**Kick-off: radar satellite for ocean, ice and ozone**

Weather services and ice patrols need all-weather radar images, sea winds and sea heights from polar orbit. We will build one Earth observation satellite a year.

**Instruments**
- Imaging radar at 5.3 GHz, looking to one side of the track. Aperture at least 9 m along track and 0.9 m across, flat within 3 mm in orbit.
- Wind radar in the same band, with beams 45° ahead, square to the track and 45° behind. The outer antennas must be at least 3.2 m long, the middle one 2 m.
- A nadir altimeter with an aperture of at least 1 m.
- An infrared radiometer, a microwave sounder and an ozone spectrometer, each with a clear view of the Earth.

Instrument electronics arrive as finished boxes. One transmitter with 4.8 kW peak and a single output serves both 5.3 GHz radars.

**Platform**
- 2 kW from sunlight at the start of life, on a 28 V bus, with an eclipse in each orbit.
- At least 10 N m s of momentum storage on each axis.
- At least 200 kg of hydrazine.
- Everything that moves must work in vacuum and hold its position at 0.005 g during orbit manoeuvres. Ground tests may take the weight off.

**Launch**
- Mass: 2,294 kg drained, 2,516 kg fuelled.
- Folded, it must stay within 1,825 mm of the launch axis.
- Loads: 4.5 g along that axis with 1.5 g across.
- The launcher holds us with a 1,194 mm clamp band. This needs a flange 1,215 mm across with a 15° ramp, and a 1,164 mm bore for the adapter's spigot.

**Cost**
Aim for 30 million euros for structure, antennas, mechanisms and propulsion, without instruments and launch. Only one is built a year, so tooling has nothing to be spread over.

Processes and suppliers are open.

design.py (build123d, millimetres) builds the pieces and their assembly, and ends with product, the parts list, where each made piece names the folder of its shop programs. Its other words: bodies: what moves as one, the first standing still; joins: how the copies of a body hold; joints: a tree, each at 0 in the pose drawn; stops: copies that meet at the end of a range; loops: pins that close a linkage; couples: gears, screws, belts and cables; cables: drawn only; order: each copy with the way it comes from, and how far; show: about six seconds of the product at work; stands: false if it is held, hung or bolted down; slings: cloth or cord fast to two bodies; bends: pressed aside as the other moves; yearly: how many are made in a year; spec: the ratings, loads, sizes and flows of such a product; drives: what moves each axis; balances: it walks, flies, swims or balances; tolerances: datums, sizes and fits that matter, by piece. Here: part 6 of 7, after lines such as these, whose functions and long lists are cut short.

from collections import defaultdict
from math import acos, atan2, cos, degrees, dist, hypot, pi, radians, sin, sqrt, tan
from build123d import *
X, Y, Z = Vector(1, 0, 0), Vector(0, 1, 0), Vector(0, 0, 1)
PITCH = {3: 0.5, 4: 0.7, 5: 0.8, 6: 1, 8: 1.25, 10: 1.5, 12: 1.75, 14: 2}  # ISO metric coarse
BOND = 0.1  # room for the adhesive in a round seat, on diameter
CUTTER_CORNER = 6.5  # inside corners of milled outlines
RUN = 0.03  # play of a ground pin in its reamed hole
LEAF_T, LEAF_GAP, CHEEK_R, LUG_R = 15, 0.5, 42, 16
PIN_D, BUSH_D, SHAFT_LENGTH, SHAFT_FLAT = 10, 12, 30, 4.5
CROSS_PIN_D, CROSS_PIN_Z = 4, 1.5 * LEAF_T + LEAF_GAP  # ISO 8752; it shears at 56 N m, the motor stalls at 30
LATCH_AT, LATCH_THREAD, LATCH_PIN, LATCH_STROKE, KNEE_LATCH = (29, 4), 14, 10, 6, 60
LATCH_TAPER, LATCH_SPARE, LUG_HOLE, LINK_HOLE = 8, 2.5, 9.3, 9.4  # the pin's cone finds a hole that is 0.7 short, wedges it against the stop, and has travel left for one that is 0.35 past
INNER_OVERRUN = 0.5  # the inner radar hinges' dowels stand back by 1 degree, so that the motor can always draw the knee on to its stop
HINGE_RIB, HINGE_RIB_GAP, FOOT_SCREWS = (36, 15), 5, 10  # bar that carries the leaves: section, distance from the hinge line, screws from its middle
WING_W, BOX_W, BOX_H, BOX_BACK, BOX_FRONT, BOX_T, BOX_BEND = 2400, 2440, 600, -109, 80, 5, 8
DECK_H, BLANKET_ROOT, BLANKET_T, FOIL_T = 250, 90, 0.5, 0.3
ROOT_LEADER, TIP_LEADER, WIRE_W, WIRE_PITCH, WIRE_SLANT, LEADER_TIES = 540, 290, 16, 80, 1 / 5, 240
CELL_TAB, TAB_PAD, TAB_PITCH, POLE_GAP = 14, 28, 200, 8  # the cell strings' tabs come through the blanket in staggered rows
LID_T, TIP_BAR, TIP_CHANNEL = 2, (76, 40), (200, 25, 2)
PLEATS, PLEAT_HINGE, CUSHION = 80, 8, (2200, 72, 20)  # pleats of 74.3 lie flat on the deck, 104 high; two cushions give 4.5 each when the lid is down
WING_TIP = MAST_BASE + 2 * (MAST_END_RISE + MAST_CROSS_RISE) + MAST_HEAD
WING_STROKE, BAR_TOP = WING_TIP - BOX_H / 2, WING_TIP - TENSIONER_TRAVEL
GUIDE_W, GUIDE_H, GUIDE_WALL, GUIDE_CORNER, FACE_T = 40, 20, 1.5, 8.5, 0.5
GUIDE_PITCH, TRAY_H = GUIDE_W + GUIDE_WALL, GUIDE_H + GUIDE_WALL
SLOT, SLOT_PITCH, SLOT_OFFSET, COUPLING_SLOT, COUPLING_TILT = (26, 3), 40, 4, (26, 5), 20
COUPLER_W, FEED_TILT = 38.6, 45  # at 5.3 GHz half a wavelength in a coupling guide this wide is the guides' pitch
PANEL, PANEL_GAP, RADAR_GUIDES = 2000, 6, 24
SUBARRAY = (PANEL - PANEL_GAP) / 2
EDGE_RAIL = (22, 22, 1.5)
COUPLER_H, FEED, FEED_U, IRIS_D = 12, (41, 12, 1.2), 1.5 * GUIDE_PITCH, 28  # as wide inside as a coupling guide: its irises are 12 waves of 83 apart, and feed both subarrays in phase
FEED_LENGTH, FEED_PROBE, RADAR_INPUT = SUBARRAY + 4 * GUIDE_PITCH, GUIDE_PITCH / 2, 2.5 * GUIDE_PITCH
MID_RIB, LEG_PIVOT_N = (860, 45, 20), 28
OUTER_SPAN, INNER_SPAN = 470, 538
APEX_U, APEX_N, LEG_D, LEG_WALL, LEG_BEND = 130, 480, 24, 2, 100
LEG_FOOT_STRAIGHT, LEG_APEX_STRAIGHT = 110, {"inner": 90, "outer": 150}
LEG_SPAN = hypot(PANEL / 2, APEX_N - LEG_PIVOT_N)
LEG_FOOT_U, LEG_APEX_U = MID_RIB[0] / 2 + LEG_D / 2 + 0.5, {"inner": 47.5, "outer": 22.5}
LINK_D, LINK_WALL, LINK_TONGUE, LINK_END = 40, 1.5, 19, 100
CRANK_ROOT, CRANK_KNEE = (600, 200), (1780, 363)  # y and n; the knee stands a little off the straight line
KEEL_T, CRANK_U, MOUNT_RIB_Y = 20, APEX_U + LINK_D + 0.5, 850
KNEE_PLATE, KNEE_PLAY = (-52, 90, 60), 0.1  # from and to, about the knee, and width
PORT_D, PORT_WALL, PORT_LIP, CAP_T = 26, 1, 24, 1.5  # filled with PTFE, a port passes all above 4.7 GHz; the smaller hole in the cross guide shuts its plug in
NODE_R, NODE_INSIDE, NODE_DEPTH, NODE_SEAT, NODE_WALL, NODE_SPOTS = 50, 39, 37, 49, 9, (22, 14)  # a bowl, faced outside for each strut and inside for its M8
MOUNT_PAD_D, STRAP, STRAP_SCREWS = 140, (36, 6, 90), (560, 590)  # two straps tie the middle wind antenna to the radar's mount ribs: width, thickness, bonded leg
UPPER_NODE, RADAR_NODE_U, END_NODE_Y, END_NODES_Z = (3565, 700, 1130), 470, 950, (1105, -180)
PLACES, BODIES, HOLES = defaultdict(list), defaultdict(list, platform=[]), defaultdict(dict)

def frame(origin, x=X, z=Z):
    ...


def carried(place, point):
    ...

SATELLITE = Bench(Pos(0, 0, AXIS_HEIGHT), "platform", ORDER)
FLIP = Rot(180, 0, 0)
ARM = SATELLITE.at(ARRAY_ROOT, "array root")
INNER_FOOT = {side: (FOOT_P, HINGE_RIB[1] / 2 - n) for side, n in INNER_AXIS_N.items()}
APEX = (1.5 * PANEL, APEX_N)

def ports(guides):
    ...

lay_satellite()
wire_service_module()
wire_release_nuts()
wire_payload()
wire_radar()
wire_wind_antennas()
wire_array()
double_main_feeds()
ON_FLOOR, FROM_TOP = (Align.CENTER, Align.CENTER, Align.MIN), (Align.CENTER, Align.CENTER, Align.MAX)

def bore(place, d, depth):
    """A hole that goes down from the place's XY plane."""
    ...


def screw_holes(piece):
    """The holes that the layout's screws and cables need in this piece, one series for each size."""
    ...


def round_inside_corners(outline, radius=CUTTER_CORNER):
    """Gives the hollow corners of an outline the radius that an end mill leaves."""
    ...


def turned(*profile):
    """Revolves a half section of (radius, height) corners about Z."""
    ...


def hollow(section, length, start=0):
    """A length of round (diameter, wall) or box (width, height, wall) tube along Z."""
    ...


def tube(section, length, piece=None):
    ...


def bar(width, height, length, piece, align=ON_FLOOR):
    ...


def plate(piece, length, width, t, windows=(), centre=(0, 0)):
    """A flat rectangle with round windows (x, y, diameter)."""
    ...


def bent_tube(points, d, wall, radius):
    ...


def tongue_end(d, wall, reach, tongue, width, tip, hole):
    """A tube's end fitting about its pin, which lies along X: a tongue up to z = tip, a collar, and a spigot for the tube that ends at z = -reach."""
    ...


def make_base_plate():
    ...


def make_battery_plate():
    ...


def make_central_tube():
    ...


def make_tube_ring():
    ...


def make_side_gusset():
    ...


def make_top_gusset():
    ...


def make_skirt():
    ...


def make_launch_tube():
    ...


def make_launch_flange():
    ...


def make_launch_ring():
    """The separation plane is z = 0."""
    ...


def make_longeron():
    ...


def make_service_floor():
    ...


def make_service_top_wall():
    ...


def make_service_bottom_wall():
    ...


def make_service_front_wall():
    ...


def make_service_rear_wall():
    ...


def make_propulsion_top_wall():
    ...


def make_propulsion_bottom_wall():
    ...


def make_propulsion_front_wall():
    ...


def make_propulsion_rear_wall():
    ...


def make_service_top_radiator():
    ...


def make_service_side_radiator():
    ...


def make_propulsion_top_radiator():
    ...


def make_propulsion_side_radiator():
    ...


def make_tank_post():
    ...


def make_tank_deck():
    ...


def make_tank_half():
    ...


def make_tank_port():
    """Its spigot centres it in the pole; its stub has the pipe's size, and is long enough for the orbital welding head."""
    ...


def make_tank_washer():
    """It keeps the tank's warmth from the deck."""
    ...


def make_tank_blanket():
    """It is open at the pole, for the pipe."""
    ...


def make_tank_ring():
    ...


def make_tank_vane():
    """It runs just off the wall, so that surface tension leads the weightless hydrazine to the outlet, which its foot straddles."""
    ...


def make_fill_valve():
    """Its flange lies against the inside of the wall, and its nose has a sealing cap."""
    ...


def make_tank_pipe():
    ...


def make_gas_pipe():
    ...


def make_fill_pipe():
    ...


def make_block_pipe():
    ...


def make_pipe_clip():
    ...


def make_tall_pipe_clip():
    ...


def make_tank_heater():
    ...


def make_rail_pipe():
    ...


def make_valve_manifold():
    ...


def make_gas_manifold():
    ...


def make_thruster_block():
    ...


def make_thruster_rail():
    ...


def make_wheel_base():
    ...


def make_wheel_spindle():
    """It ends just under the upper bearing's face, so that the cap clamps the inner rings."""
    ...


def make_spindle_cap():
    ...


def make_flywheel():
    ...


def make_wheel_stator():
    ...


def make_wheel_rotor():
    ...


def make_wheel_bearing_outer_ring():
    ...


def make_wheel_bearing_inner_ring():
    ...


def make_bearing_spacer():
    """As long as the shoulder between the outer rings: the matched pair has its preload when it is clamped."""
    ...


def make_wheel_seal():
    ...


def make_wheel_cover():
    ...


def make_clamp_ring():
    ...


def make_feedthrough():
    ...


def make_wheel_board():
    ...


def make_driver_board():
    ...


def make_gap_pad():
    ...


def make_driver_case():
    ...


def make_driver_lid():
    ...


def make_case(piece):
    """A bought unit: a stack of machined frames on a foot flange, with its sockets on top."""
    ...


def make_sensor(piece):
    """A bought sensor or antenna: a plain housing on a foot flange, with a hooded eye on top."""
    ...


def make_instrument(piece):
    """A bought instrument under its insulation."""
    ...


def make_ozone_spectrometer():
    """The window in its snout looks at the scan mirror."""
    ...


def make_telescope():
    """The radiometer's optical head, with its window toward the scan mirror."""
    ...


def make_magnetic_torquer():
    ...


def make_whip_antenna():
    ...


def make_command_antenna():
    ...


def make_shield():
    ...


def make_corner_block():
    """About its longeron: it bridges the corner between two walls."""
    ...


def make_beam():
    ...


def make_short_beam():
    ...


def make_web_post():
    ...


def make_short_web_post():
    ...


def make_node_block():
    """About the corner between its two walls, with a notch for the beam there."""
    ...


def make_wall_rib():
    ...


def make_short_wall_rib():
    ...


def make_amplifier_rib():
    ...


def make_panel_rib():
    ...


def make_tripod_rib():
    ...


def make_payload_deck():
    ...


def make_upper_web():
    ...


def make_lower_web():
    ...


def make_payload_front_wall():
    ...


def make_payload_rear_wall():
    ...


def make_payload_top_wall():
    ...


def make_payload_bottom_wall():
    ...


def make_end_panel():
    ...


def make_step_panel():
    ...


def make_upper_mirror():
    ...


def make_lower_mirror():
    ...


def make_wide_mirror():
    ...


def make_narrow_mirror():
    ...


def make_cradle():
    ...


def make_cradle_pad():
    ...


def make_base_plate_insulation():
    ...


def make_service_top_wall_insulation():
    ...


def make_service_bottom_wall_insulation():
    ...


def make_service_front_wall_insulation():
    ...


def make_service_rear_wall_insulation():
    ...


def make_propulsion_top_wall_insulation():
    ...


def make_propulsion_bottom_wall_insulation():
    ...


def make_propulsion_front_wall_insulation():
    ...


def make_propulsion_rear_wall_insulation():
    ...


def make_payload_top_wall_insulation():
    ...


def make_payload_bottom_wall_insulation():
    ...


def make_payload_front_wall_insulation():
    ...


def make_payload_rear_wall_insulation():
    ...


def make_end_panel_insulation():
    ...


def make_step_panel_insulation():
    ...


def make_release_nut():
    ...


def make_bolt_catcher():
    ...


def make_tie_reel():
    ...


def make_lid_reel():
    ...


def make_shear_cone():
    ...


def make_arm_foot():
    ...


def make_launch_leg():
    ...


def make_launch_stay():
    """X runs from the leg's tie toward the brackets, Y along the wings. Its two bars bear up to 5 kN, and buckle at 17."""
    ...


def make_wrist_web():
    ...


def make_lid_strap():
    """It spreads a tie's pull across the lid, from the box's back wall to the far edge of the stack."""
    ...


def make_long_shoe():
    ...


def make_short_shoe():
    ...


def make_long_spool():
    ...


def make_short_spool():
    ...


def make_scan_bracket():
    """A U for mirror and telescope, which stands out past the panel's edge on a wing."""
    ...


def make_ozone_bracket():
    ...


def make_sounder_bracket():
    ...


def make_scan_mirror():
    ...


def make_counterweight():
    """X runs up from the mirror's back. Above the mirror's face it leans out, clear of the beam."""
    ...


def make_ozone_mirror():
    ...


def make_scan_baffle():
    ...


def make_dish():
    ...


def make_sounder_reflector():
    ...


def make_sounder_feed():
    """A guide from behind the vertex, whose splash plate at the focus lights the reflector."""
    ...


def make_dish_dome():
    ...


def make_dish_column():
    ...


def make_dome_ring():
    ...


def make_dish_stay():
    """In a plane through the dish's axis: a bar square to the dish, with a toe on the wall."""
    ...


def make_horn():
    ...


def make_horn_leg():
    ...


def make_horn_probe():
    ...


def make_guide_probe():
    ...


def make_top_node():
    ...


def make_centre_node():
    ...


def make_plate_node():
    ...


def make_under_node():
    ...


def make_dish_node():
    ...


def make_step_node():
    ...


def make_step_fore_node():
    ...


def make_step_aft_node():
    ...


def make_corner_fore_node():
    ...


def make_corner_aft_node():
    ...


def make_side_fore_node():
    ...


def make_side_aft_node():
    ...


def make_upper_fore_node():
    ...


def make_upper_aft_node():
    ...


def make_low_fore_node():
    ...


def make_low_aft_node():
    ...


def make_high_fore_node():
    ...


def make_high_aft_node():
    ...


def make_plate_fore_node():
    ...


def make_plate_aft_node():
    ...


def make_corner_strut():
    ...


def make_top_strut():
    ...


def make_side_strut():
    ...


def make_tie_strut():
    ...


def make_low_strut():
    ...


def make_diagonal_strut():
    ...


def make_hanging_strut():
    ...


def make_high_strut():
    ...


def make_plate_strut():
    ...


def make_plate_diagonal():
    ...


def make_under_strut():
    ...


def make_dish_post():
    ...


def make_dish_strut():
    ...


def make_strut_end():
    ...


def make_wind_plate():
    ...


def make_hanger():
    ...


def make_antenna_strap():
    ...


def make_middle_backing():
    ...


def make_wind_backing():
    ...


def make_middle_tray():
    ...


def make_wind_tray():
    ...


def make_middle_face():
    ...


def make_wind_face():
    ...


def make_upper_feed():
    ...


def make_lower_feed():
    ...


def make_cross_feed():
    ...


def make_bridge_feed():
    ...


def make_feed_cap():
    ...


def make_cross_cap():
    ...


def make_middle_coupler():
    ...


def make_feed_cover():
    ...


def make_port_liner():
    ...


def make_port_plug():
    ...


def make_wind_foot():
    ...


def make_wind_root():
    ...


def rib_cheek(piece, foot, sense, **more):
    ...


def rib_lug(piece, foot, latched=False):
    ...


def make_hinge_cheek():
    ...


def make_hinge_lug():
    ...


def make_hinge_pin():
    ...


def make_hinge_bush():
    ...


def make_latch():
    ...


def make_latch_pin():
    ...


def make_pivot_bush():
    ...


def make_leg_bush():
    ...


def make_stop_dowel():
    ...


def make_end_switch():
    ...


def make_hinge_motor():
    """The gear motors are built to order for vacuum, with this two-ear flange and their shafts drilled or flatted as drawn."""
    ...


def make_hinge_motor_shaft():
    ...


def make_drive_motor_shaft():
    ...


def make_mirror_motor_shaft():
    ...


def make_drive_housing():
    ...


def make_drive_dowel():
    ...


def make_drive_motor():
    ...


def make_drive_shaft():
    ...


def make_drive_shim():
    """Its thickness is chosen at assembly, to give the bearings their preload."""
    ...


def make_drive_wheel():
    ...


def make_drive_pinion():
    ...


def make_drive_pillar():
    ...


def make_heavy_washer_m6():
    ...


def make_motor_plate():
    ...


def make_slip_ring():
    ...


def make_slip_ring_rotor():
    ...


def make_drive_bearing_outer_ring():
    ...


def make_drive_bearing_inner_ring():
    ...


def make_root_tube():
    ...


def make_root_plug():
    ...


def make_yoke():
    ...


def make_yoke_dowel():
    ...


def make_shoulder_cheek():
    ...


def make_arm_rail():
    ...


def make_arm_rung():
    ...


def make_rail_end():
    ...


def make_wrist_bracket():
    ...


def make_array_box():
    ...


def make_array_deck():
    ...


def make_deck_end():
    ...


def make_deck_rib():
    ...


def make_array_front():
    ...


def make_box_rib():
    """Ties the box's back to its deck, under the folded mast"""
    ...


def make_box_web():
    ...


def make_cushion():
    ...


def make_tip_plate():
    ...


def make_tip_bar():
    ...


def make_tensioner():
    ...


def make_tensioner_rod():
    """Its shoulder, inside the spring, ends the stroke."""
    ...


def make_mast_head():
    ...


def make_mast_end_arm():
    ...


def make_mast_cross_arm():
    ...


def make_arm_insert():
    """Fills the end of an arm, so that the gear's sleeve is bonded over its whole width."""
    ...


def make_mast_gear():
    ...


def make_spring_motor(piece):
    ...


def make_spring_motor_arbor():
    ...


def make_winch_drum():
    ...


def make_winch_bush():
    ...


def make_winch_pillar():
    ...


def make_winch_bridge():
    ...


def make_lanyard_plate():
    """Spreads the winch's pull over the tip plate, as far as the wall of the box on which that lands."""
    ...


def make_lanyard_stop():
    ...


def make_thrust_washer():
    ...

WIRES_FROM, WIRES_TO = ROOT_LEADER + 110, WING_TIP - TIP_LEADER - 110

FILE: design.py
def tab_spots(*halves):
    """Each lies on a conductor; the strings of cells run from the tabs of one half to those of the other."""
    first = WIRE_PITCH + WIRE_W / 2 + TAB_PITCH * WIRE_SLANT
    rows, columns = range(1, int((WIRES_TO - WIRES_FROM) / TAB_PITCH) + 1), range(WING_W // 2 // TAB_PITCH)
    return [(half * (first + column * TAB_PITCH), WIRES_FROM + row * TAB_PITCH) for half in halves for row in rows for column in columns if (row + column) % 2]


def make_blanket():
    length = BAR_TOP - 2 - BLANKET_ROOT
    with BuildPart() as part:
        with BuildSketch():
            with Locations((0, BLANKET_ROOT + length / 2)):
                Rectangle(WING_W, length)
            with Locations(*tab_spots(-1, 1)):
                Circle(CELL_TAB / 2 + 1, mode=Mode.SUBTRACT)
        extrude(amount=BLANKET_T)
    return part.part


def make_blanket_wiring():
    """One pole of a wing: slanted flat conductors between the leaders at both ends. Turned over, it is the other."""
    inner, outer, (first, last), tip = POLE_GAP / 2, WING_W / 2, (WIRES_FROM, WIRES_TO), WING_TIP - TIP_LEADER
    shift = (last - first) * WIRE_SLANT
    bands = [(y0, y1, inner, outer) for y0, y1 in ((BLANKET_ROOT, ROOT_LEADER), (tip, BAR_TOP - 2), (first - 20, first), (last, last + 20))]
    edges = [(ROOT_LEADER, tip, inner, 36), (ROOT_LEADER, tip, outer - WIRE_W, outer)]
    ties = [(y0, y1, x, x + WIRE_W) for x in range(LEADER_TIES, WING_W // 2, LEADER_TIES) for y0, y1 in ((ROOT_LEADER, first), (last, tip))]
    with BuildPart() as part:
        with BuildSketch():
            with BuildSketch():
                for k in range(-int(shift / WIRE_PITCH) - 1, int(outer / WIRE_PITCH) + 1):
                    x = k * WIRE_PITCH
                    Polygon((x, first), (x + WIRE_W, first), (x + WIRE_W + shift, last), (x + shift, last), align=None)
                with Locations((outer / 2 + 10, (first + last) / 2)):
                    Rectangle(outer - 40, last - first, mode=Mode.INTERSECT)
            for y0, y1, x0, x1 in bands + edges + ties:
                with Locations((x0, y0)):
                    Rectangle(x1 - x0, y1 - y0, align=Align.MIN)
            with Locations(*tab_spots(1)):
                Circle(TAB_PAD / 2)
                Circle(CELL_TAB / 2 - 3, mode=Mode.SUBTRACT)
        extrude(amount=FOIL_T)
    return part.part


def make_solar_cells():
    """Each pleat carries four fields of cells, with bare cloth between the pleats, where they fold."""
    first = DECK_H / 2
    length = BAR_TOP - TIP_BAR[1] - first
    with BuildPart() as part:
        with Locations((0, first + length / 2)):
            Box(WING_W - 20, length, 0.2, align=FROM_TOP)
            with GridLocations((WING_W - 20) / 4, length / PLEATS, 4, PLEATS):
                Box((WING_W - 20) / 4 - 16, length / PLEATS - PLEAT_HINGE, 0.5, align=FROM_TOP)
        with Locations(*tab_spots(-1, 1)):
            Cylinder(CELL_TAB / 2, BLANKET_T, align=ON_FLOOR)
    return part.part


# ---------------------------------------------------------------- Radar antenna


def slot_pairs(length):
    return int((length - 2 * GUIDE_WALL) / (2 * SLOT_PITCH))


def guide_tray(length, guides, height=TRAY_H, slots=(), pocket=None):
    """Guides side by side, open on top, with slots (x, y, angle) through their floor. A radiating guide ends a quarter wave past its last slot."""
    with BuildPart() as part:
        Box(length, guides * GUIDE_PITCH + GUIDE_WALL, height, align=ON_FLOOR)
        with BuildSketch(Plane.XY.offset(GUIDE_WALL)):
            with GridLocations(0, GUIDE_PITCH, 1, guides):
                RectangleRounded(*(pocket or (slot_pairs(length) * 2 * SLOT_PITCH, GUIDE_W)), GUIDE_CORNER)
        extrude(amount=height, mode=Mode.SUBTRACT)
        with BuildSketch():
            with Locations(*(Pos(x, y) * Rot(0, 0, angle) for x, y, angle in slots)):
                SlotOverall(*COUPLING_SLOT)
        extrude(amount=GUIDE_WALL, mode=Mode.SUBTRACT)
    return part.part


def tilted_slots(guides, x=0):
    return [(x, y, COUPLING_TILT * (-1) ** k) for k, y in enumerate(ports(guides))]


def slotted_face(length, guides, trays=1):
    """Lengthwise slots, half a guide wavelength apart, on alternate sides of each guide's centre line."""
    with BuildPart() as part:
        with BuildSketch():
            Rectangle(trays * length, guides * GUIDE_PITCH + GUIDE_WALL)
            with GridLocations(length, 0, trays, 1), GridLocations(2 * SLOT_PITCH, GUIDE_PITCH, slot_pairs(length), guides):
                with Locations((SLOT_PITCH / 2, SLOT_OFFSET), (-SLOT_PITCH / 2, -SLOT_OFFSET)):
                    Rectangle(*SLOT, mode=Mode.SUBTRACT)
        extrude(amount=FACE_T)
    return part.part


def make_subarray():
    return guide_tray(SUBARRAY, RADAR_GUIDES, slots=tilted_slots(RADAR_GUIDES))


def make_subarray_face():
    return slotted_face(SUBARRAY, RADAR_GUIDES)


def make_coupling_guide():
    """It ends half a wave past the last coupling slots, and its own slot is slanted across the wall's current."""
    length = (RADAR_GUIDES + 1) * GUIDE_PITCH
    return guide_tray(length + 2 * GUIDE_WALL, 1, COUPLER_H, [(FEED_U, 0, FEED_TILT)], (length, COUPLER_W))


def make_feed_guide():
    with BuildPart() as part:
        hollow(FEED, FEED_LENGTH)
        for side in (-1, 1):
            bore(frame((0, FEED[1] / 2, (FEED_LENGTH + side * SUBARRAY) / 2), X, Y), IRIS_D, FEED[2] + 1)
        screw_holes("Feed guide")  # a probe's hole that stays empty is far below cut-off, and vents the guide
    return part.part


def make_radar_feed_cap():
    return plate("Radar feed cap", *FEED[:2], CAP_T)


def make_edge_rail():
    return tube(EDGE_RAIL, 2 * SUBARRAY)


def make_middle_rib():
    length, height, t = MID_RIB
    with BuildPart() as part:
        with BuildSketch():
            Rectangle(length, height, align=(Align.CENTER, Align.MIN))
            with Locations((FEED_U, 0)):
                RectangleRounded(FEED[0] + 10, 2 * (COUPLER_H + FEED[1] + 4), CUTTER_CORNER, mode=Mode.SUBTRACT)
            with Locations(*((u, height / 2) for u in (-320, -190, -60, 170, 310))):
                SlotOverall(110, height - 24, mode=Mode.SUBTRACT)
        extrude(amount=t)
        screw_holes("Middle rib")
    return part.part


def hinge_bar(piece, half):
    return bar(*HINGE_RIB, 2 * half, piece, Align.CENTER)


def make_centre_rib():
    return hinge_bar("Centre rib", INNER_SPAN + LEAF_GAP / 2)


def make_inner_lug_rib():
    return hinge_bar("Inner lug rib", INNER_SPAN - LEAF_GAP / 2 - LEAF_T)


def make_cheek_rib():
    return hinge_bar("Cheek rib", OUTER_SPAN - LEAF_GAP / 2 - LEAF_T)


def make_outer_lug_rib():
    return hinge_bar("Outer lug rib", OUTER_SPAN + LEAF_GAP / 2)


def make_radar_fore_cheek():
    return rib_cheek("Radar fore cheek", INNER_FOOT[-1], -1, overrun=INNER_OVERRUN)


def make_radar_aft_cheek():
    return rib_cheek("Radar aft cheek", INNER_FOOT[1], -1, overrun=INNER_OVERRUN)


def make_radar_fore_lug():
    return rib_lug("Radar fore lug", INNER_FOOT[-1])


def make_radar_aft_lug():
    return rib_lug("Radar aft lug", INNER_FOOT[1])


def make_keel():
    (y, n), end, foot, arch = CRANK_ROOT, PANEL / 2 - HINGE_RIB_GAP, HINGE_RIB[1], MID_RIB[1] + 2
    with BuildPart() as part:
        with BuildSketch() as outline:
            Polygon((0, arch), (80, arch), (120, foot), (end, foot), (end, foot + 25), (y + 70, foot + 45), (y + 25, n + 20), (y - 25, n + 20), (y - 150, arch + 50), (0, arch + 50), align=None)
            with Locations((y - 25, n / 2)):
                Circle(40, mode=Mode.SUBTRACT)
            mirror(about=Plane.YZ)
            round_inside_corners(outline)
        extrude(amount=KEEL_T)
        screw_holes("Keel")
    return part.part


def leg_line(which, way):
    """Corners of a leg's centre line, from its foot to the apex; both pins lie along Z."""
    shift = APEX_U + way * (LEG_APEX_U[which] - LEG_FOOT_U)
    return [Vector(-16, 0, 0), Vector(LEG_FOOT_STRAIGHT, 0, 0), Vector(LEG_SPAN - LEG_APEX_STRAIGHT[which], 0, shift), Vector(LEG_SPAN + 16, 0, shift)]


def leg(which, way):
    line = leg_line(which, way)
    with BuildPart() as part:
        bent_tube(line, LEG_D, LEG_WALL, LEG_BEND)
        for x, z in ((0, 0), (LEG_SPAN, line[-1].Z)):
            bore(Pos(x, 0, z + LEG_D), BUSH_D, 2 * LEG_D)
    return part.part


def make_inner_low_leg():
    return leg("inner", -1)


def make_inner_high_leg():
    return leg("inner", 1)


def make_outer_low_leg():
    return leg("outer", -1)


def make_outer_high_leg():
    return leg("outer", 1)


def make_knee_plate():
    """Bonded to the crank's tongue, it keeps the longeron at its distance and carries its stop and latch."""
    start, end, width = KNEE_PLATE
    with BuildPart() as part:
        with BuildSketch():
            with Locations(((start + end) / 2, 0)):
                SlotOverall(end - start, width)
        extrude(amount=CRANK_U - APEX_U - LINK_TONGUE - KNEE_PLAY)
        with Locations((LUG_R + 2, 0, LEAF_T)):
            Box(end, width, LEAF_T, align=(Align.MIN, Align.CENTER, Align.MIN), mode=Mode.SUBTRACT)
        bore(FLIP, PIN_D + 0.2, LINK_D)
        bore(Pos(KNEE_LATCH, 0, LEAF_T), LATCH_THREAD, LEAF_T)
        screw_holes("Knee plate")
    return part.part


def make_mount_rib():
    """A bar with a pad for each node; its threads go through, so that it serves fore and aft."""
    width, t = HINGE_RIB
    with BuildPart() as part:
        with BuildSketch() as outline:
            with Locations((-RADAR_NODE_U, 0)):
                Rectangle(RADAR_NODE_U + STRAP_SCREWS[1] + 12, width, align=(Align.MIN, Align.CENTER))
            with GridLocations(2 * RADAR_NODE_U, 0, 2, 1):
                Circle(MOUNT_PAD_D / 2)
            round_inside_corners(outline)
            with GridLocations(2 * RADAR_NODE_U, 0, 2, 1):
                Circle(NODE_INSIDE, mode=Mode.SUBTRACT)
        extrude(amount=t)
        screw_holes("Mount rib")
    return part.part


def make_crank_tube():
    return tube((LINK_D, LINK_WALL), dist(CRANK_ROOT, CRANK_KNEE) - 2 * LINK_END)


def make_longeron_tube():
    return tube((LINK_D, LINK_WALL), dist(CRANK_KNEE, APEX) - 2 * LINK_END)


def make_link_end():
    with BuildPart() as part:
        tongue_end(LINK_D, LINK_WALL, LINK_END, LINK_TONGUE, 2 * LINK_D, 16, BUSH_D)
        bore(frame((LINK_D, 0, -KNEE_LATCH), Y, X), LINK_HOLE, 2 * LINK_D)
    return part.part


# ---------------------------------------------------------------- Standard fasteners

HEADS = {3: (5.5, 2.5), 4: (7, 3), 5: (8.5, 4), 6: (10, 5), 8: (13, 6), 12: (18, 10)}  # ISO 4762: head diameter and key


def key_socket(z, key, depth):
    with BuildSketch(Plane.XY.offset(z)) as socket:
        RegularPolygon(key / 2, 6, major_radius=False)
    extrude(socket.sketch, -depth, mode=Mode.SUBTRACT)


def make_screw(d, length):
    head, key = HEADS[d]
    with BuildPart() as part:
        turned((0, -length), (0.4 * d, -length), (d / 2, 0.1 * d - length), (d / 2, 0), (head / 2, 0), (head / 2, 0.9 * d), (0.45 * head, d), (0, d))
        key_socket(d, key, 0.55 * d)
    return part.part


def make_set_screw(length):
    with BuildPart() as part:
        turned((0, -length), (1.9, -length), (2.5, 0.6 - length), (2.5, 0), (0, 0))
        key_socket(0, 2.5, 3)
    return part.part


def make_spring_pin(length):
    with BuildPart() as part:
        hollow((CROSS_PIN_D, 0.8), length)
    return part.part


def make_grommet(hole, wall):
    r = (hole - BOND) / 2
    with BuildPart() as part:
        turned((hole / 2 - 2, -wall - 1), (r, -wall - 1), (r, 0), (hole / 2 + 3, 0), (hole / 2 + 3, 1.5), (hole / 2 - 2, 1.5))
    return part.part


def make_shoulder_screw(length):
    r = (PIN_D - RUN) / 2
    with BuildPart() as part:  # ISO 7379
        turned((0, -length - 13), (3.4, -length - 13), (4, -length - 12.4), (4, -length), (r, -length), (r, 0), (8, 0), (8, 6.4), (7.4, 7), (0, 7))
        key_socket(7, 5, 4)
    return part.part


def nut(d, flats, height):
    with BuildSketch() as outline:
        RegularPolygon(flats / 2, 6, major_radius=False)
        Circle(d / 2, mode=Mode.SUBTRACT)
    extrude(outline.sketch, height)


def make_switch_nut():
    with BuildPart() as part:
        nut(8, 13, 4)
    return part.part


def make_lock_nut_m8():
    with BuildPart() as part:
        nut(8, 13, 6.8)
        turned((4, 6.8), (6.1, 6.8), (5.2, 9.2), (4, 9.2))
    return part.part


def copies(piece, part):
    return [place * part for place in PLACES[piece]]


def tapped_holes(piece):
    """The threads of a bought unit, in its own coordinates."""
    return [{"male": False, "d": d, "pitch": PITCH[d], "from": list(place.position), "to": list(carried(place, (0, 0, -depth - 2 * PITCH[d])))}
            for place, d, depth, threaded in HOLES[piece].values() if threaded]


if __name__ == "__main__":
    assembly = Compound(children=[
        *copies("Base plate", make_base_plate()),  # Base plate
        *copies("Base plate insulation", make_base_plate_insulation()),  # Base plate insulation
        *copies("Central tube", make_central_tube()),  # Central tube
        *copies("Tube ring", make_tube_ring()),  # Tube ring
        *copies("Skirt", make_skirt()),  # Skirt
        *copies("Launch tube", make_launch_tube()),  # Launch tube
        *copies("Launch flange", make_launch_flange()),  # Launch flange
        *copies("Launch ring", make_launch_ring()),  # Launch ring
        *copies("Screw M8x50", make_screw(8, 50)),  # Screw M8x50
        *copies("Release nut", make_release_nut()),  # Release nut
        *copies("Shear cone", make_shear_cone()),  # Shear cone
        *copies("Longeron", make_longeron()),  # Longeron
        *copies("Screw M8x30", make_screw(8, 30)),  # Screw M8x30
        *copies("Screw M4x16", make_screw(4, 16)),  # Screw M4x16
        *copies("Screw M8x100", make_screw(8, 100)),  # Screw M8x100
        *copies("Screw M8x40", make_screw(8, 40)),  # Screw M8x40
        *copies("Screw M6x55", make_screw(6, 55)),  # Screw M6x55
        *copies("Screw M6x30", make_screw(6, 30)),  # Screw M6x30
        *copies("Grommet 25x3", make_grommet(25, 3)),  # Grommet 25x3
        *copies("Magnetic torquer", make_magnetic_torquer()),  # Magnetic torquer
        *copies("Screw M5x20", make_screw(5, 20)),  # Screw M5x20
        *copies("Wheel base", make_wheel_base()),  # Wheel base
        *copies("Wheel spindle", make_wheel_spindle()),  # Wheel spindle
        *copies("Wheel stator", make_wheel_stator()),  # Wheel stator
        *copies("Wheel board", make_wheel_board()),  # Wheel board
        *copies("Screw M3x8", make_screw(3, 8)),  # Screw M3x8
        *copies("Flywheel", make_flywheel()),  # Flywheel
        *copies("Wheel rotor", make_wheel_rotor()),  # Wheel rotor
        *copies("Bearing spacer", make_bearing_spacer()),  # Bearing spacer
        *copies("Wheel bearing outer ring", make_wheel_bearing_outer_ring()),  # Wheel bearing outer ring
        *copies("Wheel bearing inner ring", make_wheel_bearing_inner_ring()),  # Wheel bearing inner ring
        *copies("Spindle cap", make_spindle_cap()),  # Spindle cap
        *copies("Screw M6x12", make_screw(6, 12)),  # Screw M6x12
        *copies("Wheel seal", make_wheel_seal()),  # Wheel seal
        *copies("Wheel cover", make_wheel_cover()),  # Wheel cover
        *copies("Clamp ring", make_clamp_ring()),  # Clamp ring
        *copies("Screw M4x10", make_screw(4, 10)),  # Screw M4x10
        *copies("Feedthrough", make_feedthrough()),  # Feedthrough
        *copies("Screw M5x16", make_screw(5, 16)),  # Screw M5x16
        *copies("Drive housing", make_drive_housing()),  # Drive housing
        *copies("Drive dowel", make_drive_dowel()),  # Drive dowel
        *copies("Screw M6x20", make_screw(6, 20)),  # Screw M6x20
        *copies("Drive bearing outer ring", make_drive_bearing_outer_ring()),  # Drive bearing outer ring
        *copies("Drive bearing inner ring", make_drive_bearing_inner_ring()),  # Drive bearing inner ring
        *copies("Drive shaft", make_drive_shaft()),  # Drive shaft
        *copies("Drive shim", make_drive_shim()),  # Drive shim
        *copies("Drive wheel", make_drive_wheel()),  # Drive wheel
        *copies("Screw M4x20", make_screw(4, 20)),  # Screw M4x20
        *copies("Drive pillar", make_drive_pillar()),  # Drive pillar
        *copies("Heavy washer M6", make_heavy_washer_m6()),  # Heavy washer M6
        *copies("Screw M6x25", make_screw(6, 25)),  # Screw M6x25
        *copies("Motor plate", make_motor_plate()),  # Motor plate
        *copies("Drive motor", make_drive_motor()),  # Drive motor
        *copies("Drive motor shaft", make_drive_motor_shaft()),  # Drive motor shaft
        *copies("Screw M5x12", make_screw(5, 12)),  # Screw M5x12
        *copies("Drive pinion", make_drive_pinion()),  # Drive pinion
        *copies("Spring pin 4x24", make_spring_pin(24)),  # Spring pin 4x24
        *copies("End switch", make_end_switch()),  # End switch
        *copies("Switch nut", make_switch_nut()),  # Switch nut
        *copies("Slip ring", make_slip_ring()),  # Slip ring
        *copies("Slip ring rotor", make_slip_ring_rotor()),  # Slip ring rotor
        *copies("Screw M4x12", make_screw(4, 12)),  # Screw M4x12
        *copies("Side gusset", make_side_gusset()),  # Side gusset
        *copies("Top gusset", make_top_gusset()),  # Top gusset
        *copies("Service floor", make_service_floor()),  # Service floor
        *copies("Tank post", make_tank_post()),  # Tank post
        *copies("Screw M8x25", make_screw(8, 25)),  # Screw M8x25
        *copies("Valve manifold", make_valve_manifold()),  # Valve manifold
        *copies("Thruster block", make_thruster_block()),  # Thruster block
        *copies("Pipe clip", make_pipe_clip()),  # Pipe clip
        *copies("Block pipe", make_block_pipe()),  # Block pipe
        *copies("Thruster rail", make_thruster_rail()),  # Thruster rail
        *copies("Rail pipe", make_rail_pipe()),  # Rail pipe
        *copies("Tank pipe", make_tank_pipe()),  # Tank pipe
        *copies("Tall pipe clip", make_tall_pipe_clip()),  # Tall pipe clip
        *copies("Fill pipe", make_fill_pipe()),  # Fill pipe
        *copies("Tank deck", make_tank_deck()),  # Tank deck
        *copies("Tank washer", make_tank_washer()),  # Tank washer
        *copies("Gas manifold", make_gas_manifold()),  # Gas manifold
        *copies("Tank half", make_tank_half()),  # Tank half
        *copies("Tank port", make_tank_port()),  # Tank port
        *copies("Tank ring", make_tank_ring()),  # Tank ring
        *copies("Tank vane", make_tank_vane()),  # Tank vane
        *copies("Tank heater", make_tank_heater()),  # Tank heater
        *copies("Tank blanket", make_tank_blanket()),  # Tank blanket
        *copies("Gas pipe", make_gas_pipe()),  # Gas pipe
        *copies("Fill valve", make_fill_valve()),  # Fill valve
        *copies("Service top wall", make_service_top_wall()),  # Service top wall
        *copies("Service top wall insulation", make_service_top_wall_insulation()),  # Service top wall insulation
        *copies("Distribution unit", make_case("Distribution unit")),  # Distribution unit
        *copies("Pyro unit", make_case("Pyro unit")),  # Pyro unit
        *copies("Sun sensor", make_sensor("Sun sensor")),  # Sun sensor
        *copies("Grommet 16x6", make_grommet(16, 6)),  # Grommet 16x6
        *copies("Small sun sensor", make_sensor("Small sun sensor")),  # Small sun sensor
        *copies("Service top radiator", make_service_top_radiator()),  # Service top radiator
        *copies("Screw M6x16", make_screw(6, 16)),  # Screw M6x16
        *copies("Propulsion top wall", make_propulsion_top_wall()),  # Propulsion top wall
        *copies("Propulsion top wall insulation", make_propulsion_top_wall_insulation()),  # Propulsion top wall insulation
        *copies("Propulsion top radiator", make_propulsion_top_radiator()),  # Propulsion top radiator
        *copies("Whip antenna", make_whip_antenna()),  # Whip antenna
        *copies("Service bottom wall", make_service_bottom_wall()),  # Service bottom wall
        *copies("Service bottom wall insulation", make_service_bottom_wall_insulation()),  # Service bottom wall insulation
        *copies("Gyro pack", make_case("Gyro pack")),  # Gyro pack
        *copies("Command antenna", make_command_antenna()),  # Command antenna
        *copies("Propulsion bottom wall", make_propulsion_bottom_wall()),  # Propulsion bottom wall

        *copies("Propulsion bottom wall insulation", make_propulsion_bottom_wall_insulation()),  # Propulsion bottom wall insulation
        *copies("Laser reflector", make_sensor("Laser reflector")),  # Laser reflector
        *copies("Service front wall", make_service_front_wall()),  # Service front wall
        *copies("Service front wall insulation", make_service_front_wall_insulation()),  # Service front wall insulation
        *copies("Computer", make_case("Computer")),  # Computer
        *copies("Service side radiator", make_service_side_radiator()),  # Service side radiator
        *copies("Propulsion front wall", make_propulsion_front_wall()),  # Propulsion front wall
        *copies("Propulsion front wall insulation", make_propulsion_front_wall_insulation()),  # Propulsion front wall insulation
        *copies("Propulsion side radiator", make_propulsion_side_radiator()),  # Propulsion side radiator
        *copies("Service rear wall", make_service_rear_wall()),  # Service rear wall
        *copies("Service rear wall insulation", make_service_rear_wall_insulation()),  # Service rear wall insulation
        *copies("Shunt regulator", make_case("Shunt regulator")),  # Shunt regulator
        *copies("Transponder", make_case("Transponder")),  # Transponder
        *copies("Driver case", make_driver_case()),  # Driver case
        *copies("Gap pad", make_gap_pad()),  # Gap pad
        *copies("Driver board", make_driver_board()),  # Driver board
        *copies("Driver lid", make_driver_lid()),  # Driver lid
        *copies("Grommet 30x2", make_grommet(30, 2)),  # Grommet 30x2
        *copies("Propulsion rear wall", make_propulsion_rear_wall()),  # Propulsion rear wall
        *copies("Propulsion rear wall insulation", make_propulsion_rear_wall_insulation()),  # Propulsion rear wall insulation
        *copies("Shield", make_shield()),  # Shield
        *copies("Beam", make_beam()),  # Beam
        *copies("Short beam", make_short_beam()),  # Short beam
        *copies("Payload deck", make_payload_deck()),  # Payload deck
        *copies("Upper web", make_upper_web()),  # Upper web
        *copies("Lower web", make_lower_web()),  # Lower web
        *copies("Web post", make_web_post()),  # Web post
        *copies("Short web post", make_short_web_post()),  # Short web post
        *copies("Corner block", make_corner_block()),  # Corner block
        *copies("Wall rib", make_wall_rib()),  # Wall rib
        *copies("Short wall rib", make_short_wall_rib()),  # Short wall rib
        *copies("Amplifier rib", make_amplifier_rib()),  # Amplifier rib
        *copies("Panel rib", make_panel_rib()),  # Panel rib
        *copies("Tripod rib", make_tripod_rib()),  # Tripod rib
        *copies("Node block", make_node_block()),  # Node block
        *copies("Screw M12x70", make_screw(12, 70)),  # Screw M12x70
        *copies("Grommet 120x6", make_grommet(120, 6)),  # Grommet 120x6
        *copies("Payload front wall", make_payload_front_wall()),  # Payload front wall
        *copies("Payload front wall insulation", make_payload_front_wall_insulation()),  # Payload front wall insulation
        *copies("Radar amplifier", make_case("Radar amplifier")),  # Radar amplifier
        *copies("Amplifier supply", make_case("Amplifier supply")),  # Amplifier supply
        *copies("Radar processor", make_case("Radar processor")),  # Radar processor
        *copies("Upper mirror", make_upper_mirror()),  # Upper mirror
        *copies("Cradle", make_cradle()),  # Cradle
        *copies("Screw M5x10", make_screw(5, 10)),  # Screw M5x10
        *copies("Cradle pad", make_cradle_pad()),  # Cradle pad
        *copies("Lower mirror", make_lower_mirror()),  # Lower mirror
        *copies("Payload rear wall", make_payload_rear_wall()),  # Payload rear wall
        *copies("Payload rear wall insulation", make_payload_rear_wall_insulation()),  # Payload rear wall insulation
        *copies("Tape recorder", make_case("Tape recorder")),  # Tape recorder
        *copies("Altimeter electronics", make_case("Altimeter electronics")),  # Altimeter electronics
        *copies("Ozone spectrometer", make_ozone_spectrometer()),  # Ozone spectrometer
        *copies("Ozone bracket", make_ozone_bracket()),  # Ozone bracket
        *copies("Ozone motor", make_hinge_motor()),  # Ozone motor
        *copies("Ozone motor shaft", make_mirror_motor_shaft()),  # Ozone motor shaft
        *copies("Ozone mirror", make_ozone_mirror()),  # Ozone mirror
        *copies("Set screw M5x8", make_set_screw(8)),  # Set screw M5x8
        *copies("Payload top wall", make_payload_top_wall()),  # Payload top wall
        *copies("Payload top wall insulation", make_payload_top_wall_insulation()),  # Payload top wall insulation
        *copies("Wind electronics", make_case("Wind electronics")),  # Wind electronics
        *copies("Waveguide switch", make_case("Waveguide switch")),  # Waveguide switch
        *copies("Wide mirror", make_wide_mirror()),  # Wide mirror
        *copies("Narrow mirror", make_narrow_mirror()),  # Narrow mirror
        *copies("Top sun sensor", make_sensor("Top sun sensor")),  # Top sun sensor
        *copies("Ranging unit", make_sensor("Ranging unit")),  # Ranging unit
        *copies("Payload bottom wall", make_payload_bottom_wall()),  # Payload bottom wall
        *copies("Payload bottom wall insulation", make_payload_bottom_wall_insulation()),  # Payload bottom wall insulation
        *copies("Data transmitter", make_case("Data transmitter")),  # Data transmitter
        *copies("Payload power unit", make_case("Payload power unit")),  # Payload power unit
        *copies("Earth sensor", make_sensor("Earth sensor")),  # Earth sensor
        *copies("Data antenna", make_sensor("Data antenna")),  # Data antenna
        *copies("End panel", make_end_panel()),  # End panel
        *copies("End panel insulation", make_end_panel_insulation()),  # End panel insulation
        *copies("Step panel", make_step_panel()),  # Step panel
        *copies("Step panel insulation", make_step_panel_insulation()),  # Step panel insulation
        *copies("Radiometer", make_instrument("Radiometer")),  # Radiometer
        *copies("Scan bracket", make_scan_bracket()),  # Scan bracket
        *copies("Scan baffle", make_scan_baffle()),  # Scan baffle
        *copies("Scan motor", make_hinge_motor()),  # Scan motor
        *copies("Scan motor shaft", make_mirror_motor_shaft()),  # Scan motor shaft
        *copies("Scan mirror", make_scan_mirror()),  # Scan mirror
        *copies("Counterweight", make_counterweight()),  # Counterweight
        *copies("Telescope", make_telescope()),  # Telescope
        *copies("Radiometer electronics", make_case("Radiometer electronics")),  # Radiometer electronics
        *copies("Microwave sounder", make_instrument("Microwave sounder")),  # Microwave sounder
        *copies("Sounder bracket", make_sounder_bracket()),  # Sounder bracket
        *copies("Sounder reflector", make_sounder_reflector()),  # Sounder reflector
        *copies("Sounder feed", make_sounder_feed()),  # Sounder feed
        *copies("Grommet 60x6", make_grommet(60, 6)),  # Grommet 60x6
        *copies("Top node", make_top_node()),  # Top node
        *copies("Centre node", make_centre_node()),  # Centre node
        *copies("Corner fore node", make_corner_fore_node()),  # Corner fore node
        *copies("Side fore node", make_side_fore_node()),  # Side fore node
        *copies("Corner aft node", make_corner_aft_node()),  # Corner aft node
        *copies("Side aft node", make_side_aft_node()),  # Side aft node
        *copies("Plate node", make_plate_node()),  # Plate node
        *copies("Under node", make_under_node()),  # Under node
        *copies("Upper fore node", make_upper_fore_node()),  # Upper fore node
        *copies("Low fore node", make_low_fore_node()),  # Low fore node
        *copies("High fore node", make_high_fore_node()),  # High fore node
        *copies("Plate fore node", make_plate_fore_node()),  # Plate fore node
        *copies("Upper aft node", make_upper_aft_node()),  # Upper aft node
        *copies("Low aft node", make_low_aft_node()),  # Low aft node
        *copies("High aft node", make_high_aft_node()),  # High aft node
        *copies("Plate aft node", make_plate_aft_node()),  # Plate aft node
        *copies("Corner strut", make_corner_strut()),  # Corner strut
        *copies("Strut end", make_strut_end()),  # Strut end
        *copies("Top strut", make_top_strut()),  # Top strut
        *copies("Side strut", make_side_strut()),  # Side strut
        *copies("Tie strut", make_tie_strut()),  # Tie strut
        *copies("Dish", make_dish()),  # Dish
        *copies("Dish column", make_dish_column()),  # Dish column
        *copies("Horn", make_horn()),  # Horn
        *copies("Horn probe", make_horn_probe()),  # Horn probe
        *copies("Horn leg", make_horn_leg()),  # Horn leg
        *copies("Dish dome", make_dish_dome()),  # Dish dome
        *copies("Dome ring", make_dome_ring()),  # Dome ring
        *copies("Dish stay", make_dish_stay()),  # Dish stay
        *copies("Dish node", make_dish_node()),  # Dish node
        *copies("Step node", make_step_node()),  # Step node
        *copies("Step fore node", make_step_fore_node()),  # Step fore node
        *copies("Step aft node", make_step_aft_node()),  # Step aft node
        *copies("Grommet 9x9", make_grommet(9, 9)),  # Grommet 9x9
        *copies("Dish post", make_dish_post()),  # Dish post
        *copies("Dish strut", make_dish_strut()),  # Dish strut
        *copies("Low strut", make_low_strut()),  # Low strut
        *copies("Diagonal strut", make_diagonal_strut()),  # Diagonal strut
        *copies("Hanging strut", make_hanging_strut()),  # Hanging strut
        *copies("High strut", make_high_strut()),  # High strut
        *copies("Plate strut", make_plate_strut()),  # Plate strut
        *copies("Plate diagonal", make_plate_diagonal()),  # Plate diagonal
        *copies("Under strut", make_under_strut()),  # Under strut
        *copies("Subarray", make_subarray()),  # Subarray
        *copies("Subarray face", make_subarray_face()),  # Subarray face
        *copies("Edge rail", make_edge_rail()),  # Edge rail
        *copies("Long spool", make_long_spool()),  # Long spool
        *copies("Short spool", make_short_spool()),  # Short spool
        *copies("Coupling guide", make_coupling_guide()),  # Coupling guide
        *copies("Feed guide", make_feed_guide()),  # Feed guide
        *copies("Guide probe", make_guide_probe()),  # Guide probe
        *copies("Middle rib", make_middle_rib()),  # Middle rib
        *copies("Centre rib", make_centre_rib()),  # Centre rib
        *copies("Mount rib", make_mount_rib()),  # Mount rib
        *copies("Keel", make_keel()),  # Keel
        *copies("Radar fore cheek", make_radar_fore_cheek()),  # Radar fore cheek
        *copies("Hinge bush", make_hinge_bush()),  # Hinge bush
        *copies("Stop dowel", make_stop_dowel()),  # Stop dowel
        *copies("Screw M5x25", make_screw(5, 25)),  # Screw M5x25
        *copies("Inner lug rib", make_inner_lug_rib()),  # Inner lug rib
        *copies("Radar fore lug", make_radar_fore_lug()),  # Radar fore lug
        *copies("Cheek rib", make_cheek_rib()),  # Cheek rib
        *copies("Hinge cheek", make_hinge_cheek()),  # Hinge cheek
        *copies("Hinge motor", make_hinge_motor()),  # Hinge motor
        *copies("Hinge motor shaft", make_hinge_motor_shaft()),  # Hinge motor shaft
        *copies("Spring pin 4x30", make_spring_pin(30)),  # Spring pin 4x30
        *copies("Hinge pin", make_hinge_pin()),  # Hinge pin
        *copies("Latch", make_latch()),  # Latch
        *copies("Latch pin", make_latch_pin()),  # Latch pin
        *copies("Radar feed cap", make_radar_feed_cap()),  # Radar feed cap
        *copies("Outer lug rib", make_outer_lug_rib()),  # Outer lug rib
        *copies("Hinge lug", make_hinge_lug()),  # Hinge lug
        *copies("Crank tube", make_crank_tube()),  # Crank tube
        *copies("Link end", make_link_end()),  # Link end
        *copies("Pivot bush", make_pivot_bush()),  # Pivot bush
        *copies("Shoulder screw 10x20", make_shoulder_screw(20)),  # Shoulder screw 10x20
        *copies("Longeron tube", make_longeron_tube()),  # Longeron tube
        *copies("Knee plate", make_knee_plate()),  # Knee plate
        *copies("Shoulder screw 10x60", make_shoulder_screw(60)),  # Shoulder screw 10x60
        *copies("Lock nut M8", make_lock_nut_m8()),  # Lock nut M8
        *copies("Outer low leg", make_outer_low_leg()),  # Outer low leg
        *copies("Leg bush", make_leg_bush()),  # Leg bush
        *copies("Shoulder screw 10x25", make_shoulder_screw(25)),  # Shoulder screw 10x25
        *copies("Outer high leg", make_outer_high_leg()),  # Outer high leg
        *copies("Inner low leg", make_inner_low_leg()),  # Inner low leg
        *copies("Inner high leg", make_inner_high_leg()),  # Inner high leg
        *copies("Shoulder screw 10x120", make_shoulder_screw(120)),  # Shoulder screw 10x120
        *copies("Radar aft cheek", make_radar_aft_cheek()),  # Radar aft cheek
        *copies("Radar aft lug", make_radar_aft_lug()),  # Radar aft lug
        *copies("Tie reel", make_tie_reel()),  # Tie reel
        *copies("Wind plate", make_wind_plate()),  # Wind plate
        *copies("Middle backing", make_middle_backing()),  # Middle backing
        *copies("Middle tray", make_middle_tray()),  # Middle tray
        *copies("Middle face", make_middle_face()),  # Middle face
        *copies("Port liner", make_port_liner()),  # Port liner
        *copies("Port plug", make_port_plug()),  # Port plug
        *copies("Middle coupler", make_middle_coupler()),  # Middle coupler
        *copies("Hanger", make_hanger()),  # Hanger
        *copies("Antenna strap", make_antenna_strap()),  # Antenna strap
        *copies("Wind foot", make_wind_foot()),  # Wind foot
        *copies("Wind backing", make_wind_backing()),  # Wind backing
        *copies("Wind tray", make_wind_tray()),  # Wind tray
        *copies("Wind face", make_wind_face()),  # Wind face
        *copies("Upper feed", make_upper_feed()),  # Upper feed
        *copies("Feed cap", make_feed_cap()),  # Feed cap
        *copies("Lower feed", make_lower_feed()),  # Lower feed
        *copies("Cross feed", make_cross_feed()),  # Cross feed
        *copies("Cross cap", make_cross_cap()),  # Cross cap
        *copies("Bridge feed", make_bridge_feed()),  # Bridge feed
        *copies("Feed cover", make_feed_cover()),  # Feed cover
        *copies("Long shoe", make_long_shoe()),  # Long shoe
        *copies("Short shoe", make_short_shoe()),  # Short shoe
        *copies("Bolt catcher", make_bolt_catcher()),  # Bolt catcher
        *copies("Wind root", make_wind_root()),  # Wind root
        *copies("Battery plate", make_battery_plate()),  # Battery plate
        *copies("Battery", make_case("Battery")),  # Battery
        *copies("Yoke", make_yoke()),  # Yoke
        *copies("Root plug", make_root_plug()),  # Root plug
        *copies("Yoke dowel", make_yoke_dowel()),  # Yoke dowel
        *copies("Screw M6x40", make_screw(6, 40)),  # Screw M6x40
        *copies("Root tube", make_root_tube()),  # Root tube
        *copies("Shoulder cheek", make_shoulder_cheek()),  # Shoulder cheek
        *copies("Arm rail", make_arm_rail()),  # Arm rail
        *copies("Arm rung", make_arm_rung()),  # Arm rung
        *copies("Arm foot", make_arm_foot()),  # Arm foot
        *copies("Screw M6x35", make_screw(6, 35)),  # Screw M6x35
        *copies("Rail end", make_rail_end()),  # Rail end
        *copies("Array box", make_array_box()),  # Array box
        *copies("Wrist bracket", make_wrist_bracket()),  # Wrist bracket
        *copies("Launch leg", make_launch_leg()),  # Launch leg
        *copies("Launch stay", make_launch_stay()),  # Launch stay
        *copies("Wrist web", make_wrist_web()),  # Wrist web
        *copies("Box rib", make_box_rib()),  # Box rib
        *copies("Box web", make_box_web()),  # Box web
        *copies("Grommet 40x5", make_grommet(40, 5)),  # Grommet 40x5
        *copies("Winch bush", make_winch_bush()),  # Winch bush
        *copies("Winch motor", make_hinge_motor()),  # Winch motor
        *copies("Winch motor shaft", make_hinge_motor_shaft()),  # Winch motor shaft
        *copies("Winch drum", make_winch_drum()),  # Winch drum
        *copies("Winch pillar", make_winch_pillar()),  # Winch pillar
        *copies("Winch bridge", make_winch_bridge()),  # Winch bridge
        *copies("Spring motor", make_spring_motor("Spring motor")),  # Spring motor
        *copies("Spring motor arbor", make_spring_motor_arbor()),  # Spring motor arbor
        *copies("Counter spring motor", make_spring_motor("Counter spring motor")),  # Counter spring motor
        *copies("Counter spring motor arbor", make_spring_motor_arbor()),  # Counter spring motor arbor
        *copies("Tip plate", make_tip_plate()),  # Tip plate
        *copies("Mast head", make_mast_head()),  # Mast head
        *copies("Lanyard plate", make_lanyard_plate()),  # Lanyard plate
        *copies("Lid strap", make_lid_strap()),  # Lid strap
        *copies("Lid reel", make_lid_reel()),  # Lid reel
        *copies("Lanyard stop", make_lanyard_stop()),  # Lanyard stop
        *copies("Mast end arm", make_mast_end_arm()),  # Mast end arm
        *copies("Arm insert", make_arm_insert()),  # Arm insert
        *copies("Mast gear", make_mast_gear()),  # Mast gear
        *copies("Mast cross arm", make_mast_cross_arm()),  # Mast cross arm
        *copies("Thrust washer", make_thrust_washer()),  # Thrust washer
        *copies("Shoulder screw 10x40", make_shoulder_screw(40)),  # Shoulder screw 10x40
        *copies("Tip bar", make_tip_bar()),  # Tip bar
        *copies("Cushion", make_cushion()),  # Cushion
        *copies("Tensioner", make_tensioner()),  # Tensioner
        *copies("Tensioner rod", make_tensioner_rod()),  # Tensioner rod
        *copies("Array deck", make_array_deck()),  # Array deck
        *copies("Deck end", make_deck_end()),  # Deck end
        *copies("Deck rib", make_deck_rib()),  # Deck rib
        *copies("Array front", make_array_front()),  # Array front
        *copies("Blanket", make_blanket()),  # Blanket
        *copies("Blanket wiring", make_blanket_wiring()),  # Blanket wiring
        *copies("Solar cells", make_solar_cells()),  # Solar cells
    ])

product = {
    "name": "Earth observation satellite",
    "yearly": 1,
    "pieces": {
        "Base plate": {"folder": "base_plate", "material": "aluminium 5052-H32", "finish": "#b9652a paint"},
        "Base plate insulation": {"folder": "base_plate_insulation", "material": "PET", "finish": "#b9652a plastic"},
        "Central tube": {"folder": "central_tube", "material": "aluminium 5052-H32", "finish": "aluminium"},
        "Tube ring": {"folder": "tube_ring", "material": "aluminium 6061-T6", "finish": "aluminium"},
        "Skirt": {"folder": "skirt", "material": "aluminium 5052-H32", "finish": "aluminium"},
        "Launch tube": {"folder": "launch_tube", "material": "aluminium 5052-H32", "finish": "aluminium"},
        "Launch flange": {"folder": "launch_flange", "material": "aluminium 6061-T6", "finish": "aluminium"},
        "Launch ring": {"folder": "launch_ring", "material": "aluminium 7075-T6", "finish": "aluminium"},
        "Screw M8x50": {"bought": "ISO4762 M8x50"},
        "Release nut": {"bought": "pyrotechnic release nut M8, 12 kN, two initiators of 5 A", "material": "stainless steel", "finish": "stainless steel", "grams": 110},
        "Shear cone": {"folder": "shear_cone", "material": "stainless steel 303", "finish": "stainless steel"},
        "Longeron": {"folder": "longeron", "material": "aluminium 6061-T6", "finish": "aluminium"},
        "Screw M8x30": {"bought": "ISO4762 M8x30"},
        "Screw M4x16": {"bought": "ISO4762 M4x16"},
        "Screw M8x100": {"bought": "ISO4762 M8x100"},
        "Screw M8x40": {"bought": "ISO4762 M8x40"},
        "Screw M6x55": {"bought": "ISO4762 M6x55"},
        "Screw M6x30": {"bought": "ISO4762 M6x30"},
        "Grommet 25x3": {"bought": "flanged grommet for a 25 mm hole in a 3 mm wall", "material": "silicone", "finish": "black rubber"},
        "Magnetic torquer": {"bought": "magnetic torque rod 200 A m2, 28 V 6 W", "material": "steel", "finish": "black plastic", "grams": 6000},
        "Screw M5x20": {"bought": "ISO4762 M5x20"},
        "Wheel base": {"folder": "wheel_base", "material": "aluminium 6061-T6", "finish": "#1e1b1a paint"},
        "Wheel spindle": {"folder": "wheel_spindle", "material": "stainless steel 303", "finish": "stainless steel"},
        "Wheel stator": {"bought": "frameless brushless motor 70 x 10, 0.1 N m an ampere, 28 V 3 A, with Hall sensors", "material": "steel", "finish": "copper", "grams": 150},
        "Wheel board": {"folder": "wheel_board", "material": "FR4", "finish": "green"},
        "Screw M3x8": {"bought": "ISO4762 M3x8"},
        "Flywheel": {"folder": "flywheel", "material": "stainless steel 303", "finish": "stainless steel"},
        "Wheel rotor": {"bought": "frameless brushless motor 70 x 10, 0.1 N m an ampere, 28 V 3 A, with Hall sensors", "material": "steel", "finish": "bright steel", "grams": 70},
        "Bearing spacer": {"folder": "bearing_spacer", "material": "stainless steel 303", "finish": "stainless steel"},
        "Wheel bearing outer ring": {"bought": "angular contact bearing 71902, 15 x 28 x 7, one of a matched back-to-back pair with light preload", "material": "bearing steel", "finish": "bright steel", "grams": 8},
        "Wheel bearing inner ring": {"bought": "angular contact bearing 71902, 15 x 28 x 7, one of a matched back-to-back pair with light preload", "material": "bearing steel", "finish": "bright steel", "grams": 8},
        "Spindle cap": {"folder": "spindle_cap", "material": "stainless steel 304", "finish": "stainless steel"},
        "Screw M6x12": {"bought": "ISO4762 M6x12"},
        "Wheel seal": {"bought": "ORING 261x3"},
        "Wheel cover": {"folder": "wheel_cover", "material": "aluminium 5052-H32", "finish": "#1e1b1a paint"},
        "Clamp ring": {"folder": "clamp_ring", "material": "aluminium 6061-T6", "finish": "#1e1b1a paint"},
        "Screw M4x10": {"bought": "ISO4762 M4x10"},
        "Feedthrough": {"bought": "hermetic connector with flying leads, 9 pins, 5 A", "material": "stainless steel", "finish": "stainless steel", "grams": 25},
        "Screw M5x16": {"bought": "ISO4762 M5x16"},
        "Drive housing": {"folder": "drive_housing", "material": "aluminium 6061-T6", "finish": "aluminium"},
        "Drive dowel": {"bought": "ISO2338 8x20"},
        "Screw M6x20": {"bought": "ISO4762 M6x20"},
        "Drive bearing outer ring": {"bought": "thin section bearing 50 x 66 x 8, angular, 5 kN", "material": "bearing steel", "finish": "bright steel", "grams": 45},
        "Drive bearing inner ring": {"bought": "thin section bearing 50 x 66 x 8, angular, 5 kN", "material": "bearing steel", "finish": "bright steel", "grams": 25},
        "Drive shaft": {"folder": "drive_shaft", "material": "stainless steel 303", "finish": "stainless steel"},
        "Drive shim": {"folder": "drive_shim", "material": "stainless steel 304", "finish": "stainless steel"},
        "Drive wheel": {"folder": "drive_wheel", "material": "stainless steel 303", "finish": "stainless steel"},
        "Screw M4x20": {"bought": "ISO4762 M4x20"},
        "Drive pillar": {"folder": "drive_pillar", "material": "aluminium 6061-T6", "finish": "aluminium"},
        "Heavy washer M6": {"bought": "heavy washer M6, 6.4 x 17 x 3, DIN 7349", "material": "stainless steel", "finish": "stainless steel", "grams": 4.6},
        "Screw M6x25": {"bought": "ISO4762 M6x25"},
        "Motor plate": {"folder": "motor_plate", "material": "aluminium 6061-T6", "finish": "aluminium"},
